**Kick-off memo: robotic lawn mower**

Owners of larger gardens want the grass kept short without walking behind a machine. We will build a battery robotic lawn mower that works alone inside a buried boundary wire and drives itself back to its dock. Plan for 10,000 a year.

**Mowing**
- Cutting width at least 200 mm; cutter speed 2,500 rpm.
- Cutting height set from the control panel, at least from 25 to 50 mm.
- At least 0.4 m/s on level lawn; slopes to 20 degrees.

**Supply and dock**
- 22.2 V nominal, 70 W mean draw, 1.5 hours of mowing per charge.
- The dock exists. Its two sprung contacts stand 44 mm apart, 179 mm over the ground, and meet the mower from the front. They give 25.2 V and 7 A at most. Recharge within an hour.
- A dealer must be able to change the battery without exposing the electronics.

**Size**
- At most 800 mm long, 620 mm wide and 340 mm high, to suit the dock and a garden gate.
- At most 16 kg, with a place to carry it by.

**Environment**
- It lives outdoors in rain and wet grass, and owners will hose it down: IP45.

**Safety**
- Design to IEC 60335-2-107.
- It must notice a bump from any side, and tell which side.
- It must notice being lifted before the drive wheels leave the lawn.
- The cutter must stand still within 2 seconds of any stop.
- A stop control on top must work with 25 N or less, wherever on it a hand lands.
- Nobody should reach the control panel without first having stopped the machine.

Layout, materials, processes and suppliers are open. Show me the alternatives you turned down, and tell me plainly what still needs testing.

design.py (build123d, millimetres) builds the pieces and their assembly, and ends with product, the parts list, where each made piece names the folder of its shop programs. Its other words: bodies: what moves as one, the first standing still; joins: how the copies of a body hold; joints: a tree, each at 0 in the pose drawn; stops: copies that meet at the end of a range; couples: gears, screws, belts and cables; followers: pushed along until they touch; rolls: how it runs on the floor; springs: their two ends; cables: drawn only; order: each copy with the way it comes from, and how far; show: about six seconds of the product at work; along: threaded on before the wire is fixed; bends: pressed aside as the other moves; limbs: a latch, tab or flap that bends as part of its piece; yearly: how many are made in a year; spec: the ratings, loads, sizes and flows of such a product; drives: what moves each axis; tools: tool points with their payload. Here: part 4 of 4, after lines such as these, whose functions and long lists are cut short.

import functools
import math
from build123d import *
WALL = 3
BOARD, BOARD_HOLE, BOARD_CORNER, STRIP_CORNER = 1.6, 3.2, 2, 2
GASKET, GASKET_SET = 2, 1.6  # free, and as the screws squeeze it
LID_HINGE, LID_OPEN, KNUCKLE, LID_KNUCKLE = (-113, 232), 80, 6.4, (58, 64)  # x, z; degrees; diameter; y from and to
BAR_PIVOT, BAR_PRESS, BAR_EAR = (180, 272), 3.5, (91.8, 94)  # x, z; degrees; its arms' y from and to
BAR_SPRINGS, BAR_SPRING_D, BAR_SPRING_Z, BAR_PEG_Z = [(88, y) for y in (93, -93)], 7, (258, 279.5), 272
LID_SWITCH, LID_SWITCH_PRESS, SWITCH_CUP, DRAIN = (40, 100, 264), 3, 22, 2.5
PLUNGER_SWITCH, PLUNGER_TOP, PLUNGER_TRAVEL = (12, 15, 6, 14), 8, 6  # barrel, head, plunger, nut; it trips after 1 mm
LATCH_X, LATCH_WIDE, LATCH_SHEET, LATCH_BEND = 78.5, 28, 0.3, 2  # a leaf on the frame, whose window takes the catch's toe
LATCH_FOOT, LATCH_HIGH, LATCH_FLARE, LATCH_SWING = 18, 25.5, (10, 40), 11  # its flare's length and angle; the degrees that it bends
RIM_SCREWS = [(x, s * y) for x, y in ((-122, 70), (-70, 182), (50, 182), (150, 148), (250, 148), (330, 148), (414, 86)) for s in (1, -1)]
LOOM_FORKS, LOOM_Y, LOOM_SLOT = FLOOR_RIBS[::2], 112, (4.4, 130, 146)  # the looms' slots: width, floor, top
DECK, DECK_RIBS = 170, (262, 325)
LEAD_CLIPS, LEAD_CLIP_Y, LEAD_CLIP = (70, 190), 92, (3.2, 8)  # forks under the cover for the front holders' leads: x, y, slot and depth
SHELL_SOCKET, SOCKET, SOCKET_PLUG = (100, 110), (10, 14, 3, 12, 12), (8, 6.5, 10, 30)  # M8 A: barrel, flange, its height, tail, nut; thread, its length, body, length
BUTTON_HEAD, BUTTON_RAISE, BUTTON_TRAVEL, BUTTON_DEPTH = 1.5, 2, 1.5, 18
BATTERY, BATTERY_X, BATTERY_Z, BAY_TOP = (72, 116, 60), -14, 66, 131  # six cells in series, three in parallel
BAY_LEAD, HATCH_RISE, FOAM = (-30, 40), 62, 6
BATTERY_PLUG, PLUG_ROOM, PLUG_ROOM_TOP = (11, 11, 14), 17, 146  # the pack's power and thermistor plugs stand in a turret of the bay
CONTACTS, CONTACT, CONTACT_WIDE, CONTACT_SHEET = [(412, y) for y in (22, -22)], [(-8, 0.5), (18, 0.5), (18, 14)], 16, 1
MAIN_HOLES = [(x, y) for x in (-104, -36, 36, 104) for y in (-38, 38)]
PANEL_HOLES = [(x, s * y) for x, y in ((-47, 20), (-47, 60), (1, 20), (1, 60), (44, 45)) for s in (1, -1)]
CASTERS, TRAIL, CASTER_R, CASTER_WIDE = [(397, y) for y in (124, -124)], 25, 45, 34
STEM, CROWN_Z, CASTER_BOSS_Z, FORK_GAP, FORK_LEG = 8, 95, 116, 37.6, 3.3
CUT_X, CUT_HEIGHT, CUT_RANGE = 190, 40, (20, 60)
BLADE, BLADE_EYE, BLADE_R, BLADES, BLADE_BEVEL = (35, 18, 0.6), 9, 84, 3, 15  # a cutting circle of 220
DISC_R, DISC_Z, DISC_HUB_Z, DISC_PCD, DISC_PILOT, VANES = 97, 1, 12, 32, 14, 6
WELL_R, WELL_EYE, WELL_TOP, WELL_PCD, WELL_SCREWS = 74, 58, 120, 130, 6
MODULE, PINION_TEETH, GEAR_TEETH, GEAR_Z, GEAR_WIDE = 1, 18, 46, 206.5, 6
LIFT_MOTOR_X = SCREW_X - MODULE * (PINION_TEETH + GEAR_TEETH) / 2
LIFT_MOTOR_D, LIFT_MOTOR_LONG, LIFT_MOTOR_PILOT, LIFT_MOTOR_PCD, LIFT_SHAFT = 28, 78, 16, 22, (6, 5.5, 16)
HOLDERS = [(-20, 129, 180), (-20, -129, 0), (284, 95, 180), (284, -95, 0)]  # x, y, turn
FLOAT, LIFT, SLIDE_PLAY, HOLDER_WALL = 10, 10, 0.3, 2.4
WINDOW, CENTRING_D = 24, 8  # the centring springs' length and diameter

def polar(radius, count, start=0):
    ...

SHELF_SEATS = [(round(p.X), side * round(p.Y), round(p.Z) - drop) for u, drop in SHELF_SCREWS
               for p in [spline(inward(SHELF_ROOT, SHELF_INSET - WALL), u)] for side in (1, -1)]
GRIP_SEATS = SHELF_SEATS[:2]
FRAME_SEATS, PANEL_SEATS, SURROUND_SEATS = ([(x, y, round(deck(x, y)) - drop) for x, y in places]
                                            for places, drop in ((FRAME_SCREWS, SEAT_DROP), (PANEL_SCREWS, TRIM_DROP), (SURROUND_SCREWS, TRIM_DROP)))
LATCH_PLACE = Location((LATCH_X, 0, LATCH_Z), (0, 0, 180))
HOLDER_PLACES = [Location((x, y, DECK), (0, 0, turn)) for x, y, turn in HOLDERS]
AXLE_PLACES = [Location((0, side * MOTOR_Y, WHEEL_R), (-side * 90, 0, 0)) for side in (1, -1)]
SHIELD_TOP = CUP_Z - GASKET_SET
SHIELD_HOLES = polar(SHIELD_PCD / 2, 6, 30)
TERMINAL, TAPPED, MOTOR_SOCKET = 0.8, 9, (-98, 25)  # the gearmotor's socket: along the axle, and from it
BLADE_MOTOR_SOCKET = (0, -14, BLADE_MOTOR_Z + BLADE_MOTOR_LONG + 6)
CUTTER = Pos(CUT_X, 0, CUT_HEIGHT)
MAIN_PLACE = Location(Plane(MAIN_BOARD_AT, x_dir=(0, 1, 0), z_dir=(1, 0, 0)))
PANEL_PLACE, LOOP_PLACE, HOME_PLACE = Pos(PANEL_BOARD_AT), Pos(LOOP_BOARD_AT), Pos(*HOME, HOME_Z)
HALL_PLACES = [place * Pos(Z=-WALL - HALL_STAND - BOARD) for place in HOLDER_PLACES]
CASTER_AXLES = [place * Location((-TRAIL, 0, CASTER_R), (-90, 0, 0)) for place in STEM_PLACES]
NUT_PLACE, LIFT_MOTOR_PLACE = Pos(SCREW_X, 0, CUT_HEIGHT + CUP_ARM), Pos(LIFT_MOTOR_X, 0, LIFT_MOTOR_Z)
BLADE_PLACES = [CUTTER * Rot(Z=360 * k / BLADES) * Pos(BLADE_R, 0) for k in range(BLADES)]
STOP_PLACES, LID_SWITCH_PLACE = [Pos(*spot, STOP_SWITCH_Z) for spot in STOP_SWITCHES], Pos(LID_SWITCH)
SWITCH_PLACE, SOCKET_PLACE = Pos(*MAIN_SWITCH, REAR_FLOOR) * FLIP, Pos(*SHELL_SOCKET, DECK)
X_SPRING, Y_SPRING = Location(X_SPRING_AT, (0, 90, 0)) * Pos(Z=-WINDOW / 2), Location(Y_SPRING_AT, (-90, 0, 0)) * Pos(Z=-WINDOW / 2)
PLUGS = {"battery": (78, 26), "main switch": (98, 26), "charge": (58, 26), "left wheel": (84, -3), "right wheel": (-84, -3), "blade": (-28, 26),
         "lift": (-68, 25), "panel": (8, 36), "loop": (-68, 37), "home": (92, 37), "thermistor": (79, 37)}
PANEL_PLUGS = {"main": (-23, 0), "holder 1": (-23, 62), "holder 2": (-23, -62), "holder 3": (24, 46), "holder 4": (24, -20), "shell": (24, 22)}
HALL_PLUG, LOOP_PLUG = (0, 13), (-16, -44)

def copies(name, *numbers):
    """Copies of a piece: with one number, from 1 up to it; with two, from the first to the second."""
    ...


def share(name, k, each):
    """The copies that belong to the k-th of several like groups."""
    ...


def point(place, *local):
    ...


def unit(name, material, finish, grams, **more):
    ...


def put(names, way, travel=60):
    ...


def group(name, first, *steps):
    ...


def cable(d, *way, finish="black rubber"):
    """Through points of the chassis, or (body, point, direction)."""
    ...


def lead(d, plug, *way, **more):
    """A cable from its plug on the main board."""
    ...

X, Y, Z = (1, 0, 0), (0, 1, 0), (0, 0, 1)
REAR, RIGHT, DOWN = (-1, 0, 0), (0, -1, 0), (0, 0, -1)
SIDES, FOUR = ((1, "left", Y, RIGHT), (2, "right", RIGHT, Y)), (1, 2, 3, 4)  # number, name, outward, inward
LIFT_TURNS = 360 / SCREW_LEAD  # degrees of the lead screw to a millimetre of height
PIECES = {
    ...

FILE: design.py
    **{f"{place} bearing {ring} ring": unit(f"sealed ball bearing {code}", "bearing steel 100Cr6", "steel", grams * part)
       for place, code, grams in (("Stem", "608-2RS, 8 x 22 x 7", 12), ("Caster", "608-2RS, 8 x 22 x 7", 12), ("Lift", "626-2RS, 6 x 19 x 6", 8))
       for ring, part in (("outer", 0.75), ("inner", 0.25))},
}

BODIES = {
    "chassis": ["Tub-1"],
    **{f"{side} wheel": [f"{name}-{k}"
                         for name in ("Wheel gearmotor shaft", "Wheel hub", "Drive wheel", "Tyre", "Wheel washer", "Wheel nut", "Wheel cap")]
       for k, side, *_ in SIDES},
    **{f"{side} caster": [*(f"{name}-{k}" for name in ("Caster fork", "Caster stem", "Stem spacer", "Stem clip", "Caster axle", "Axle clip")),
                          *(copy for name in ("Stem bearing inner ring", "Caster bearing inner ring", "Caster washer")
                            for copy in share(name, k, 2))] for k, side, *_ in SIDES},
    **{f"{side} caster wheel": [f"Caster wheel-{k}", *share("Caster bearing outer ring", k, 2)] for k, side, *_ in SIDES},
    "cutting unit": ["Motor cup-1", "Blade motor-1", "Blade motor seal-1", *copies("Blade motor screw", 4), "Blade shield-1",
                     *copies("Shield screw", len(SHIELD_HOLES)), *copies("Guide bush", 2), "Home magnet-1", "Lift nut-1",
                     *copies("Lift nut screw", 2)],
    "disc": ["Blade motor shaft-1", "Blade hub-1", "Hub set screw-1", "Hub screw-1", "Blade disc-1", *copies("Disc screw", 3),
             *copies("Blade insert", BLADES), *copies("Blade screw", BLADES)],
    **{f"blade {k}": [f"Blade-{k}"] for k in range(1, BLADES + 1)},
    "lead screw": ["Lead screw-1", "Lift gear-1", *copies("Lift bearing inner ring", 2)],
    "lift pinion": ["Lift gearmotor shaft-1", "Lift pinion-1"],
    # Each holder slides by itself, so the shell can also turn and tilt a little; here all four move as one
    "sliders": copies("Holder slider", 4),
    "sleeves": copies("Holder sleeve", 4),
    "shell": ["Shell frame-1", "Skirt-1", "Top cover-1", "Carrying grip-1", "Panel surround-1", "Front panel-1", "Lid spring-1", "Lid latch-1",
              "Lid switch-1", "Lid switch nut-1", *copies("Skirt screw", len(SHELF_SEATS) - len(GRIP_SEATS)), *copies("Frame screw", len(FRAME_SEATS)),
              *copies("Trim screw", len(PANEL_SEATS + SURROUND_SEATS)),
              *(copy for name in ("Grip screw", "Lid pin", "Stop bar pin", "Lid spring screw", "Latch screw", "Stop switch", "Stop switch nut")
                for copy in copies(name, 2)),
              *(copy for name in ("Holder post", "Post magnet", "Post washer", "Post screw") for copy in copies(name, 4))],
    "lid": ["Lid-1", "Lid catch-1", *copies("Catch screw", 2)],
    "stop bar": ["Stop bar-1"],
    **{f"{side} stop button": [f"Stop switch button-{k}"] for k, side, *_ in SIDES},
    "lid button": ["Lid switch button-1"],
    "main button": ["Main switch button-1"],
}

JOINS = [
    *([f"{a}-{k}", f"{b}-{k}", how] for k in (1, 2)
      for a, b, how in (("Tyre", "Drive wheel", "overmould"), ("Wheel cap", "Drive wheel", "snap"), ("Shaft seal", "Motor flange", "press"),
                        ("Caster stem", "Caster fork", "press"))),
    *([copy, "Tub-1", "press"] for copy in (*copies("Stem bearing outer ring", 4), "Lift bearing outer ring-1", *copies("Guide rod", 2))),
    *([copy, f"Caster wheel-{k}", "press"] for k in (1, 2) for copy in share("Caster bearing outer ring", k, 2)),
    *([copy, "Motor cup-1", "press"] for copy in copies("Guide bush", 2)), ["Home magnet-1", "Motor cup-1", "glue"],
    *([copy, "Blade disc-1", "press"] for copy in copies("Blade insert", BLADES)),  # knurled, and pressed in hot
    *([copy, "Shell frame-1", "press"] for copy in (*copies("Lid pin", 2), *copies("Stop bar pin", 2))),
    *([f"Post magnet-{k}", f"Holder post-{k}", "glue"] for k in FOUR),
    ["Lift bearing outer ring-2", "Guide tower-1", "press"],
    ["Lift gear-1", "Lead screw-1", "press"],  # on a knurl, which is drawn smooth
    ["Lift pinion-1", "Lift gearmotor shaft-1", "glue"],  # the flat drives it, and retaining compound keeps it on
    ["Display-1", "Panel board-1", "solder"],  # by a row of pins, which is not drawn
    ["Vent-1", "Tub-1", "snap"], ["Sound vent-1", "Chassis cover-1", "snap"], ["Battery grommet-1", "Tub-1", "snap"],
    ["Battery pad-1", "Battery-1", "glue"],
]


def hinge(name, on, moves, at, axis, **more):
    return {"name": name, "type": "hinge", "on": on, "moves": moves, "at": list(at), "axis": list(axis), **more}


def slide(name, on, moves, at, axis, low, high, **more):
    return {"name": name, "type": "slide", "on": on, "moves": moves, "at": list(at), "axis": list(axis), "range": [low, high], **more}


JOINTS = [
    *(hinge(f"{side} wheel", "chassis", f"{side} wheel", point(AXLE_PLACES[k - 1]), Y) for k, side, *_ in SIDES),
    *(hinge(f"{side} swivel", "chassis", f"{side} caster", (*CASTERS[k - 1], CASTER_BOSS_Z), Z) for k, side, *_ in SIDES),
    *(hinge(f"{side} caster wheel", f"{side} caster", f"{side} caster wheel", point(CASTER_AXLES[k - 1]), Y) for k, side, *_ in SIDES),
    slide("cutting height", "chassis", "cutting unit", point(NUT_PLACE), Z, CUT_RANGE[0] - CUT_HEIGHT, CUT_RANGE[1] - CUT_HEIGHT),
    hinge("lead screw", "chassis", "lead screw", point(NUT_PLACE), Z),
    hinge("lift pinion", "chassis", "lift pinion", point(LIFT_MOTOR_PLACE), Z),
    hinge("blade disc", "cutting unit", "disc", point(CUTTER), Z),
    *(hinge(f"blade {k}", "disc", f"blade {k}", point(place), Z, holds_by="load") for k, place in enumerate(BLADE_PLACES, 1)),
    slide("shell lengthwise", "chassis", "sliders", point(HOLDER_PLACES[0]), X, -FLOAT, FLOAT),
    slide("shell sideways", "sliders", "sleeves", point(HOLDER_PLACES[0]), Y, -FLOAT, FLOAT),
    # A hand or an obstacle raises the shell, and it falls back on the sleeves by its weight
    slide("shell lift", "sleeves", "shell", point(HOLDER_PLACES[0]), Z, 0, LIFT, holds_by="hand"),
    hinge("stop bar", "shell", "stop bar", (BAR_PIVOT[0], 0, BAR_PIVOT[1]), RIGHT, range=[0, BAR_PRESS]),
    # Shut, the lid is held by its catch in the latch; open, it leans past centre on its tails; a hand moves it between the two
    hinge("lid", "shell", "lid", (LID_HINGE[0], 0, LID_HINGE[1]), RIGHT, range=[0, LID_OPEN], after={"stop bar": BAR_PRESS}, holds_by="hand"),
    *(slide(f"{side} stop button", "shell", f"{side} stop button", point(STOP_PLACES[k - 1]), DOWN, 0, PLUNGER_TRAVEL) for k, side, *_ in SIDES),
    slide("lid button", "shell", "lid button", LID_SWITCH, DOWN, -LID_SWITCH_PRESS, PLUNGER_TRAVEL - LID_SWITCH_PRESS),
    slide("main switch", "chassis", "main button", point(SWITCH_PLACE), Z, 0, BUTTON_TRAVEL, holds_by=["Main switch button-1", "Main switch-1"]),
]

SPRINGS = [
    *({"copy": f"Lengthwise spring-{k}", "from": ["chassis", point(place * X_SPRING)], "to": ["sliders", point(place * X_SPRING, 0, 0, WINDOW)],
       "window": True} for k, place in enumerate(HOLDER_PLACES, 1)),
    *({"copy": f"Crosswise spring-{k}", "from": ["sliders", point(place * Y_SPRING)], "to": ["sleeves", point(place * Y_SPRING, 0, 0, WINDOW)],
       "window": True} for k, place in enumerate(HOLDER_PLACES, 1)),
    *({"copy": f"Stop bar spring-{k}", "from": ["shell", [*spot, BAR_SPRING_Z[0]]], "to": ["stop bar", [*spot, BAR_SPRING_Z[1]]]}
      for k, spot in enumerate(BAR_SPRINGS, 1)),
    # The bellows is a seal that folds between its two clamps, and does no work as a spring
    {"copy": "Bellows-1", "from": ["cutting unit", point(CUTTER, 0, 0, SHIELD_TOP + GASKET_SET / 2)],
     "to": ["chassis", [CUT_X, 0, WELL_TOP + GASKET_SET / 2]]},
]

# The looms are laid and tied into their forks after the boards. The cover's own leads are plugged while it lies on its back; then it stands
# on edge beside the tub while its loom and the charge leads are plugged into the main board. Board plugs and ties are not drawn
ORDER = [
    {"put": ["Tub-1"]},
    put("Vent-1", DOWN), put("Battery grommet-1", Z), put("Main switch seal-1", DOWN), put(["Main switch-1", "Main switch button-1"], DOWN),
    put("Main switch nut-1", Z, 110),
    # Cutting unit and height drive
    put("Hall board-5", Z), put(copies("Home board screw", 2), Z), put(["Lift bearing outer ring-1", "Lift bearing inner ring-1"], Z),
    put(copies("Guide rod", 2), Z),
    put("Bellows-1", Z, 120), put("Clamp ring-1", Z), put(copies("Clamp ring screw", WELL_SCREWS), Z),
    group("motor cup", "Motor cup-1", put("Guide bush-1", DOWN), put("Guide bush-2", Z), put("Home magnet-1", DOWN), put("Lift nut-1", DOWN),
          put(copies("Lift nut screw", 2), Z),
          put("Lead screw-1", Z, 100), put("Blade motor seal-1", Z, 130), put(["Blade motor-1", "Blade motor shaft-1"], Z, 130),
          put(copies("Blade motor screw", 4), DOWN), put("Blade hub-1", DOWN), put("Hub screw-1", DOWN), put("Hub set screw-1", X)),
    put("@motor cup", Z, 170),
    group("tower", "Guide tower-1", put(["Lift bearing outer ring-2", "Lift bearing inner ring-2"], DOWN, 100),
          put(["Lift gearmotor-1", "Lift gearmotor shaft-1"], DOWN, 110), put(copies("Lift motor screw", 4), Z), put("Lift pinion-1", Z)),
    put("@tower", Z, 110), put(copies("Tower screw", 4), Z, 100), put("Lift gear-1", Z),
    # Wheel drives and casters
    *(step for k, side, out, inside in SIDES for step in (
        group(f"{side} drive", f"Motor flange-{k}", put(f"Gearbox seal-{k}", inside),
              put([f"Wheel gearmotor-{k}", f"Wheel gearmotor shaft-{k}"], inside, 80), put(share("Gearbox screw", k, 4), out),
              put(f"Shaft seal-{k}", out), put(f"Flange gasket-{k}", inside, 120)),
        put(f"@{side} drive", out, 130), put(share("Flange screw", k, 4), out),
        put([f"Stem bearing outer ring-{2 * k - 1}", f"Stem bearing inner ring-{2 * k - 1}"], DOWN), put(f"Stem spacer-{k}", Z),
        put([f"Stem bearing outer ring-{2 * k}", f"Stem bearing inner ring-{2 * k}"], Z),
        group(f"{side} caster wheel", f"Caster wheel-{k}",
              put([f"Caster bearing outer ring-{2 * k - 1}", f"Caster bearing inner ring-{2 * k - 1}"], RIGHT),
              put([f"Caster bearing outer ring-{2 * k}", f"Caster bearing inner ring-{2 * k}"], Y)),
        group(f"{side} caster", f"Caster fork-{k}", put(f"Caster stem-{k}", DOWN, 130), put(f"@{side} caster wheel", DOWN),
              put(share("Caster washer", k, 2), DOWN), put(f"Caster axle-{k}", RIGHT), put(f"Axle clip-{k}", REAR, 20)),
        put(f"@{side} caster", DOWN, 70), put(f"Stem clip-{k}", REAR, 14))),
    # Boards
    group("main board", "Board holder-1", put("Main board-1", X), put(copies("Main board screw", len(MAIN_HOLES)), X)),
    put("@main board", Z, 100), put(copies("Board holder screw", 2), Z, 100), put("Loop sensor board-1", Z), put(copies("Loop board screw", 4), Z),
    # The chassis cover with its panel, socket, contacts and sensors
    group("panel board", "Panel board-1", *(put(f"{name}-1", Z) for name in ("Display", "Display window", "Window gasket", "Keypad"))),
    group("chassis cover", "Chassis cover-1", put("Sound vent-1", Z), put("@panel board", DOWN, 100),
          put(copies("Panel board screw", len(PANEL_HOLES)), DOWN, 100),
          put("Shell socket seal-1", Z), put("Shell socket-1", Z), put("Shell socket nut-1", DOWN),
          *(put(copies(name, 2), Z) for name in ("Contact sleeve", "Contact seal", "Charging contact", "Contact screw seal", "Contact screw")),
          *(put(copies(name, 2), DOWN) for name in ("Ring terminal", "Contact washer", "Contact nut")),
          put(copies("Hall board", 4), DOWN), put(copies("Hall board screw", 8), DOWN)),
    put("Rim seal-1", Z), put("@chassis cover", Z, 80), put(copies("Rim screw", len(RIM_SCREWS)), Z),
    group("battery", "Battery-1", put("Battery pad-1", DOWN)), put("@battery", DOWN, 80), put("Hatch gasket-1", DOWN), put("Battery hatch-1", DOWN),
    put(copies("Hatch screw", 4), DOWN),
    # Each shell holder is filled while its cap lies on its back; the squeezed springs go in last, and keep it together
    *(step for k in FOUR for step in (
        group(f"post {k}", f"Holder post-{k}", put(f"Post magnet-{k}", DOWN), put(f"Holder sleeve-{k}", Z)),
        group(f"holder {k}", f"Holder cap-{k}", put(f"Holder slider-{k}", DOWN), put(f"@post {k}", DOWN),
              put([f"Lengthwise spring-{k}", f"Crosswise spring-{k}"], DOWN)),
        put(f"@holder {k}", Z))),
    put(copies("Holder cap screw", 8), Z),
    # Wheels and blades
    *(put(f"Wheel hub-{k}", out) for k, _, out, _ in SIDES),
    *(step for k, side, out, _ in SIDES
      for step in (group(f"{side} wheel", f"Drive wheel-{k}", put(f"Tyre-{k}", out)), put(f"@{side} wheel", out),
                   *(put(f"{name}-{k}", out) for name in ("Wheel washer", "Wheel nut", "Wheel cap")))),
    put("Blade shield-1", DOWN), put(copies("Shield screw", len(SHIELD_HOLES)), DOWN),
    group("disc", "Blade disc-1", put(copies("Blade insert", BLADES), DOWN), put(copies("Blade", BLADES), DOWN),
          put(copies("Blade screw", BLADES), DOWN)),
    put("@disc", DOWN), put(copies("Disc screw", 3), DOWN),
    # The frame with lid, stop bar and switches is screwed to the posts and plugged in; top cover and skirt go over it
    group("lid", "Lid-1", put("Lid catch-1", DOWN), put(copies("Catch screw", 2), DOWN)),
    group("frame", "Shell frame-1", put("Lid spring-1", Z), put(copies("Lid spring screw", 2), Z),
          put(["Lid switch-1", "Lid switch button-1"], Z), put("Lid switch nut-1", DOWN),
          *(put([f"Stop switch-{k}", f"Stop switch button-{k}"], Z) for k in (1, 2)), put(copies("Stop switch nut", 2), DOWN),
          put("@lid", Z), put("Lid pin-1", Y, 20), put("Lid pin-2", RIGHT, 20),
          {"put": ["Lid latch-1"], "path": [[3, 0, 0], [0, 0, 60]]}, put(copies("Latch screw", 2), Z),
          put(copies("Stop bar spring", 2), Z), put("Stop bar-1", Z, 70), put("Stop bar pin-1", Y, 20), put("Stop bar pin-2", RIGHT, 20),
          put("Panel surround-1", Z), put("Front panel-1", Z), put(copies("Trim screw", len(PANEL_SEATS + SURROUND_SEATS)), DOWN)),
    put("@frame", Z, 80), put(copies("Post washer", 4), Z, 80), put(copies("Post screw", 4), Z, 90), put("Shell plug-1", Z, 12),
    group("outer shell", "Top cover-1", put("Skirt-1", DOWN, 120), put(copies("Skirt screw", len(SHELF_SEATS) - len(GRIP_SEATS)), DOWN),
          put("Carrying grip-1", DOWN, 120), put(copies("Grip screw", 2), DOWN, 100)),
    put("@outer shell", Z, 260), put(copies("Frame screw", len(FRAME_SEATS)), DOWN),
]

# Rails: +BATT, 22.2 V (25.2 V full, 18 V empty), 3 A mean and held to 10 A by the controller, from the battery through its own 15 A fuse (cable "battery"),
#   the main switch (cable "main switch") and a 12 A fuse on the main board;
#   +5V, 1 A, stepped down from it or from the dock, for the motors' Hall encoders; +3V3, 0.3 A, for the controllers, the display, the loop
#   amplifiers and the Hall boards; a coin cell keeps the mowing timer's crystal clock going.
#   The charging contacts, 25.2 V and 7 A, feed the battery through a 10 A fuse, a transistor switch and a shunt, cables "charge"; a resistor
#   past the switch wakes a flat pack. The controller charges only between 0 and 45 C, by the pack's thermistor, cable "thermistor".
# Wheel gearmotors (1.6 A rated, 3.1 A peak) and blade motor (4.7 A, 9.3 A): a three-phase bridge each, with Hall inputs,
#   cables "left wheel", "right wheel" and "blade".
# Lift gearmotor and its encoder: an H-bridge and two inputs, cable "lift"; its home sensor: cable "home". Its lead screw locks itself.
#   The bridge limits it to 0.32 A, so that a stall on an end stop pushes with 600 N at most.
# Stop switches (normally closed, in series) and lid switch (closed by the shut lid): the shell's lead, its socket, and cable "panel".
#   When one opens, the shell is unplugged or the panel board sees a lift, a flip-flop drops the inputs of all four bridges, and stays so until
#   the controller arms it anew. No phase can then be switched to the supply; those that are on go to ground, which brakes wheels and blade.
# Bump and lift sensors: four three-axis Hall sensors, each on its own bus of the panel board, which give each post's x, y and z.
# Boundary coils: cable "loop". Keys, display, buzzer and Bluetooth: cable "panel".
def in_forks(side, z, count=2):
    """A cable's way through the forks on one side, at a height."""
    return [("chassis", (x, side * LOOM_Y, z), X) for x in LOOM_FORKS[:count]]


def from_panel(plug):
    """The first stretch of a lead that hangs under the panel board."""
    return [("chassis", point(PANEL_PLACE, *PANEL_PLUGS[plug], z), DOWN) for z in (-1, -14)]


def into_hall_board(k):
    """The last stretch of a holder sensor's lead."""
    place = HALL_PLACES[k - 1]
    return [("chassis", point(place, HALL_PLUG[0], HALL_PLUG[1] + reach, BOARD + 2.2), (0, 1 if HOLDERS[k - 1][2] else -1, 0)) for reach in (14, 1)]


def under_switch(place, way):
    return "shell", point(place, 0, 0, -BUTTON_DEPTH), way


def hanging_turn(plug, x, radius, pitch, steps=8):
    """One turn of a lead, which hangs ahead of its plug on the main board."""
    (_, y, z), circle = point(MAIN_PLACE, *PLUGS[plug]), polar(radius, steps)
    first, *between, last = (point(Pos(x, y, z - radius), ahead, math.copysign(pitch, y) * (k / steps - 0.5), up)
                             for k, (up, ahead) in enumerate(circle + circle[:1]))
    return [("chassis", first, X), *between, ("chassis", last, X)]


WHEEL_LOOP = (-48, 21, 8)  # x, radius and pitch
BATTERY_LOOP = [(-48, 72, 148), (-24, 62, 158), (2, 62, 170), (10, 48, 190), (-10, 40, 196)]
CABLES = [
    # The battery's lead lies in a loop, which follows the pack out through the hatch until its plug is in reach
    *(lead(d, plug, *((x, y + dy, z + dz) for x, y, z in BATTERY_LOOP),
           *(("chassis", (BAY_LEAD[0] + dx, BAY_LEAD[1], z), DOWN) for z in (176, BATTERY_Z + BATTERY[2] + BATTERY_PLUG[2])), finish=colour)
      for d, plug, dx, dy, dz, colour in ((5, "battery", 1.2, 0, 0, "red rubber"), (2.4, "thermistor", -2.6, 3, 3, "black rubber"))),
    lead(4, "main switch", (-50, 108, 122), ("chassis", point(SWITCH_PLACE, 0, 0, -BUTTON_DEPTH - 12), DOWN),
         ("chassis", point(SWITCH_PLACE, 0, 0, -BUTTON_DEPTH - 4), DOWN), finish="red rubber"),
    # The charge leads and the panel's loom each have a loop, which lets the cover stand 300 mm off the tub
    *(lead(2.6, "charge", (-44, 70 + dy, 138), (20, 98 + dy, 144), *in_forks(1, 136 + dy, 1), (240, 96, 136 + dy), (310, 70, 136 + dy),
           (340, 10, 136 + dy), (315, -40, 138 + dy), (272, -30, 142 + dy), (268, 10, 146 + dy), (305, y * 0.5 + 14, 149 + dy), (352, y, 158),
           ("chassis", (x - 30, y, DECK - WALL - 2.45), X), ("chassis", (x - 17, y, DECK - WALL - 2.45), X), finish=colour)
      for (x, y), dy, colour in zip(CONTACTS, (3, 0), ("red rubber", "black rubber"))),
    lead(5, "panel", (-40, 10, 153), (0, 20, 154), (30, 0, 156), (24, -36, 160), (-12, -46, 163), (-44, -28, 167), (-40, 8, 172), (-8, 20, 175),
         (12, -2, 178), (-2, -24, 181), (-22, -16, 186), *((body, spot, Z) for body, spot, _ in reversed(from_panel("main")))),
    # Each wheel motor's lead has a loop, which lets its plug be drawn back from the board
    *(lead(6, f"{side} wheel", *hanging_turn(f"{side} wheel", *WHEEL_LOOP),
           ("chassis", point(AXLE_PLACES[k - 1], -MOTOR_SOCKET[1] + 0.6, 0, MOTOR_SOCKET[0]), X)) for k, side, *_ in SIDES),
    lead(6, "blade", (-35, -46, 148), (15, -80, 151), (60, -91, 152), (122, -88, 152), (152, -68, 157), (164, -56, 182), (176, -38, 208),
         ("cutting unit", point(CUTTER * Pos(BLADE_MOTOR_SOCKET), 0, 0, 16), DOWN), ("cutting unit", point(CUTTER * Pos(BLADE_MOTOR_SOCKET)), DOWN)),
    lead(4, "lift", (-30, -56, 139), (18, -42, 143), (35, -42, 134), (42, -46, 120), (56, -42, 117), (65, -28, 121),
         ("chassis", (LIFT_MOTOR_X, -LIFT_MOTOR_D / 2 + 0.3, 124), Y)),
    lead(3, "home", (-20, 86, 152), (45, 94, 140), (78, 104, 126), (86, 90, 118), (83, 72, 119),
         ("chassis", point(HOME_PLACE, HALL_PLUG[0], HALL_PLUG[1] + 1, BOARD + 2.2), RIGHT)),
    lead(4, "loop", (-30, -76, 154), (30, -100, 147), *in_forks(-1, 137), (326, -94, 140), (348, -62, 144), (372, -48, 146),
         ("chassis", point(LOOP_PLACE, *LOOP_PLUG, BOARD + 8), DOWN), ("chassis", point(LOOP_PLACE, *LOOP_PLUG, BOARD + 1), DOWN)),
    # The cover's own leads, from the panel board
    *(cable(3, *from_panel(f"holder {k}"), (-25, side * 70, 178), (-22, side * 82, 162), *into_hall_board(k)) for k, side in ((1, 1), (2, -1))),
    *(cable(3, *from_panel(f"holder {k}"), (24, side * 58, 184), (30, side * 70, 166), (46, side * 86, 162),
            *(("chassis", (x, side * LEAD_CLIP_Y, DECK - WALL - LEAD_CLIP[1] / 2), X) for x in LEAD_CLIPS), (240, side * 72, 156), (262, side * 50, 154),
            (280, side * 52, 158), *into_hall_board(k)) for k, side in ((3, 1), (4, -1))),
    cable(3, *from_panel("shell"), (32, 36, 180), (38, 62, 158), (56, 92, 152), (82, 104, 140), (96, 109, 142),
          ("chassis", point(SOCKET_PLACE, 0, 0, -SOCKET[3]), Z)),
    # The shell's lead has a bow for the shell's float and lift, and runs on from switch to switch
    cable(4, ("chassis", point(SOCKET_PLACE, 0, 0, SOCKET[2] + SOCKET_PLUG[3] - SOCKET_PLUG[1]), Z), (106, 114, 220), (92, 128, 236), (66, 126, 230),
          ("shell", (46, 108, 230), None), under_switch(LID_SWITCH_PLACE, Z)),
    cable(3, under_switch(LID_SWITCH_PLACE, DOWN), ("shell", (52, 98, 234), None), ("shell", (84, 92, 238), None), ("shell", (102, 62, 236), None),
          under_switch(STOP_PLACES[0], Z)),
    cable(3, under_switch(STOP_PLACES[0], DOWN), *(("shell", (114, y, 236), None) for y in (36, -36)), under_switch(STOP_PLACES[1], Z)),
]

product = {
    "name": "Robotic lawn mower",
    "yearly": 10000,
    "pieces": PIECES,
    "bodies": BODIES,
    "joins": JOINS,
    "joints": JOINTS,
    "stops": [{"joint": "cutting height", "at": CUT_RANGE[0] - CUT_HEIGHT, "between": ["Motor cup-1", "Tub-1"]},
              {"joint": "cutting height", "at": CUT_RANGE[1] - CUT_HEIGHT, "between": ["Motor cup-1", "Guide tower-1"]},
              *({"joint": "shell lengthwise", "at": end, "between": ["Holder slider-1", "Holder cap-1"]} for end in (-FLOAT, FLOAT)),
              *({"joint": "shell sideways", "at": end, "between": ["Holder sleeve-1", "Holder slider-1"]} for end in (-FLOAT, FLOAT)),
              {"joint": "shell lift", "at": 0, "between": ["Shell frame-1", "Holder sleeve-1"]},
              {"joint": "shell lift", "at": LIFT, "between": ["Holder post-1", "Holder sleeve-1"]},
              {"joint": "stop bar", "at": 0, "between": ["Stop bar-1", "Panel surround-1"]},
              {"joint": "stop bar", "at": BAR_PRESS, "between": ["Stop bar-1", "Shell frame-1"]},
              *({"joint": "lid", "at": end, "between": ["Lid-1", "Shell frame-1"]} for end in (0, LID_OPEN))],
    "couples": [{"follows": "lead screw", "drive": "cutting height", "ratio": -LIFT_TURNS, "between": ["Lead screw-1", "Lift nut-1"]},
                {"follows": "lift pinion", "drive": "lead screw", "ratio": -GEAR_TEETH / PINION_TEETH, "between": ["Lift pinion-1", "Lift gear-1"]}],
    "limbs": [{"name": "lid latch", "of": "Lid latch-1", "box": [[-LATCH_FLARE[0], -LATCH_WIDE, LATCH_BEND + 0.5], [1, LATCH_WIDE, LATCH_HIGH + LATCH_FLARE[0]]],
               "at": point(LATCH_PLACE, 0, 0, LATCH_BEND + 0.5), "axis": list(Y), "range": [0, LATCH_SWING]}],
    "followers": [*({"joint": f"{side} stop button", "between": [f"Stop switch button-{k}", "Stop bar-1"], "toward": -1} for k, side, *_ in SIDES),
                  {"joint": "lid button", "between": ["Lid switch button-1", "Lid-1"], "toward": -1},
                  {"joint": "lid latch", "between": ["lid latch", "Stop bar-1"], "toward": -1}],
    "springs": SPRINGS,
    "bends": [["Lid spring-1", "Lid-1"]],
    "rolls": {"along": list(X),
              "wheels": [*([f"{side} wheel", f"Tyre-{k}"] for k, side, *_ in SIDES),
                         *([f"{side} caster wheel", f"Caster wheel-{k}"] for k, side, *_ in SIDES)]},
    "drives": [*({"joint": f"{side} wheel", "by": [f"Wheel gearmotor-{k}", f"Wheel gearmotor shaft-{k}"], "rated": 4, "peak": 8, "speed": 240}
                 for k, side, *_ in SIDES),
               {"joint": "blade disc", "by": ["Blade motor-1", "Blade motor shaft-1"], "rated": 0.25, "peak": 0.5, "speed": 15000},
               {"joint": "cutting height", "by": ["Lift gearmotor-1", "Lift gearmotor shaft-1"], "rated": 200, "peak": 400, "speed": 1.8}],
    "tools": [{"on": "Blade disc-1", "at": point(CUTTER, 0, 0, DISC_HUB_Z - WALL), "payload_kg": 0}],
    "cables": CABLES,
    "order": ORDER,
    "show": [{"move": {"cutting height": -20, "blade disc": -720}, "seconds": 1},
             {"move": {"roll": 500, "blade disc": -3600}, "seconds": 2, "steady": True},
             {"move": {"shell lengthwise": -FLOAT}, "seconds": 0.3},
             {"move": {"shell lengthwise": 0, "roll": 350, "left swivel": 180, "right swivel": 180, "cutting height": 20, "blade disc": -4680},
              "seconds": 1.4},
             {"move": {"stop bar": BAR_PRESS}, "seconds": 0.3},
             {"move": {"lid": LID_OPEN}, "seconds": 1},
             {"move": {"stop bar": 0}, "seconds": 0.3}],
    "spec": {"size": [710, 550, 301], "grams": 13800, "volts": 22.2, "watts": 70, "ip": 45, "run_hours": 1.5, "use": "outdoor, wet", "rpm": 2500},
}
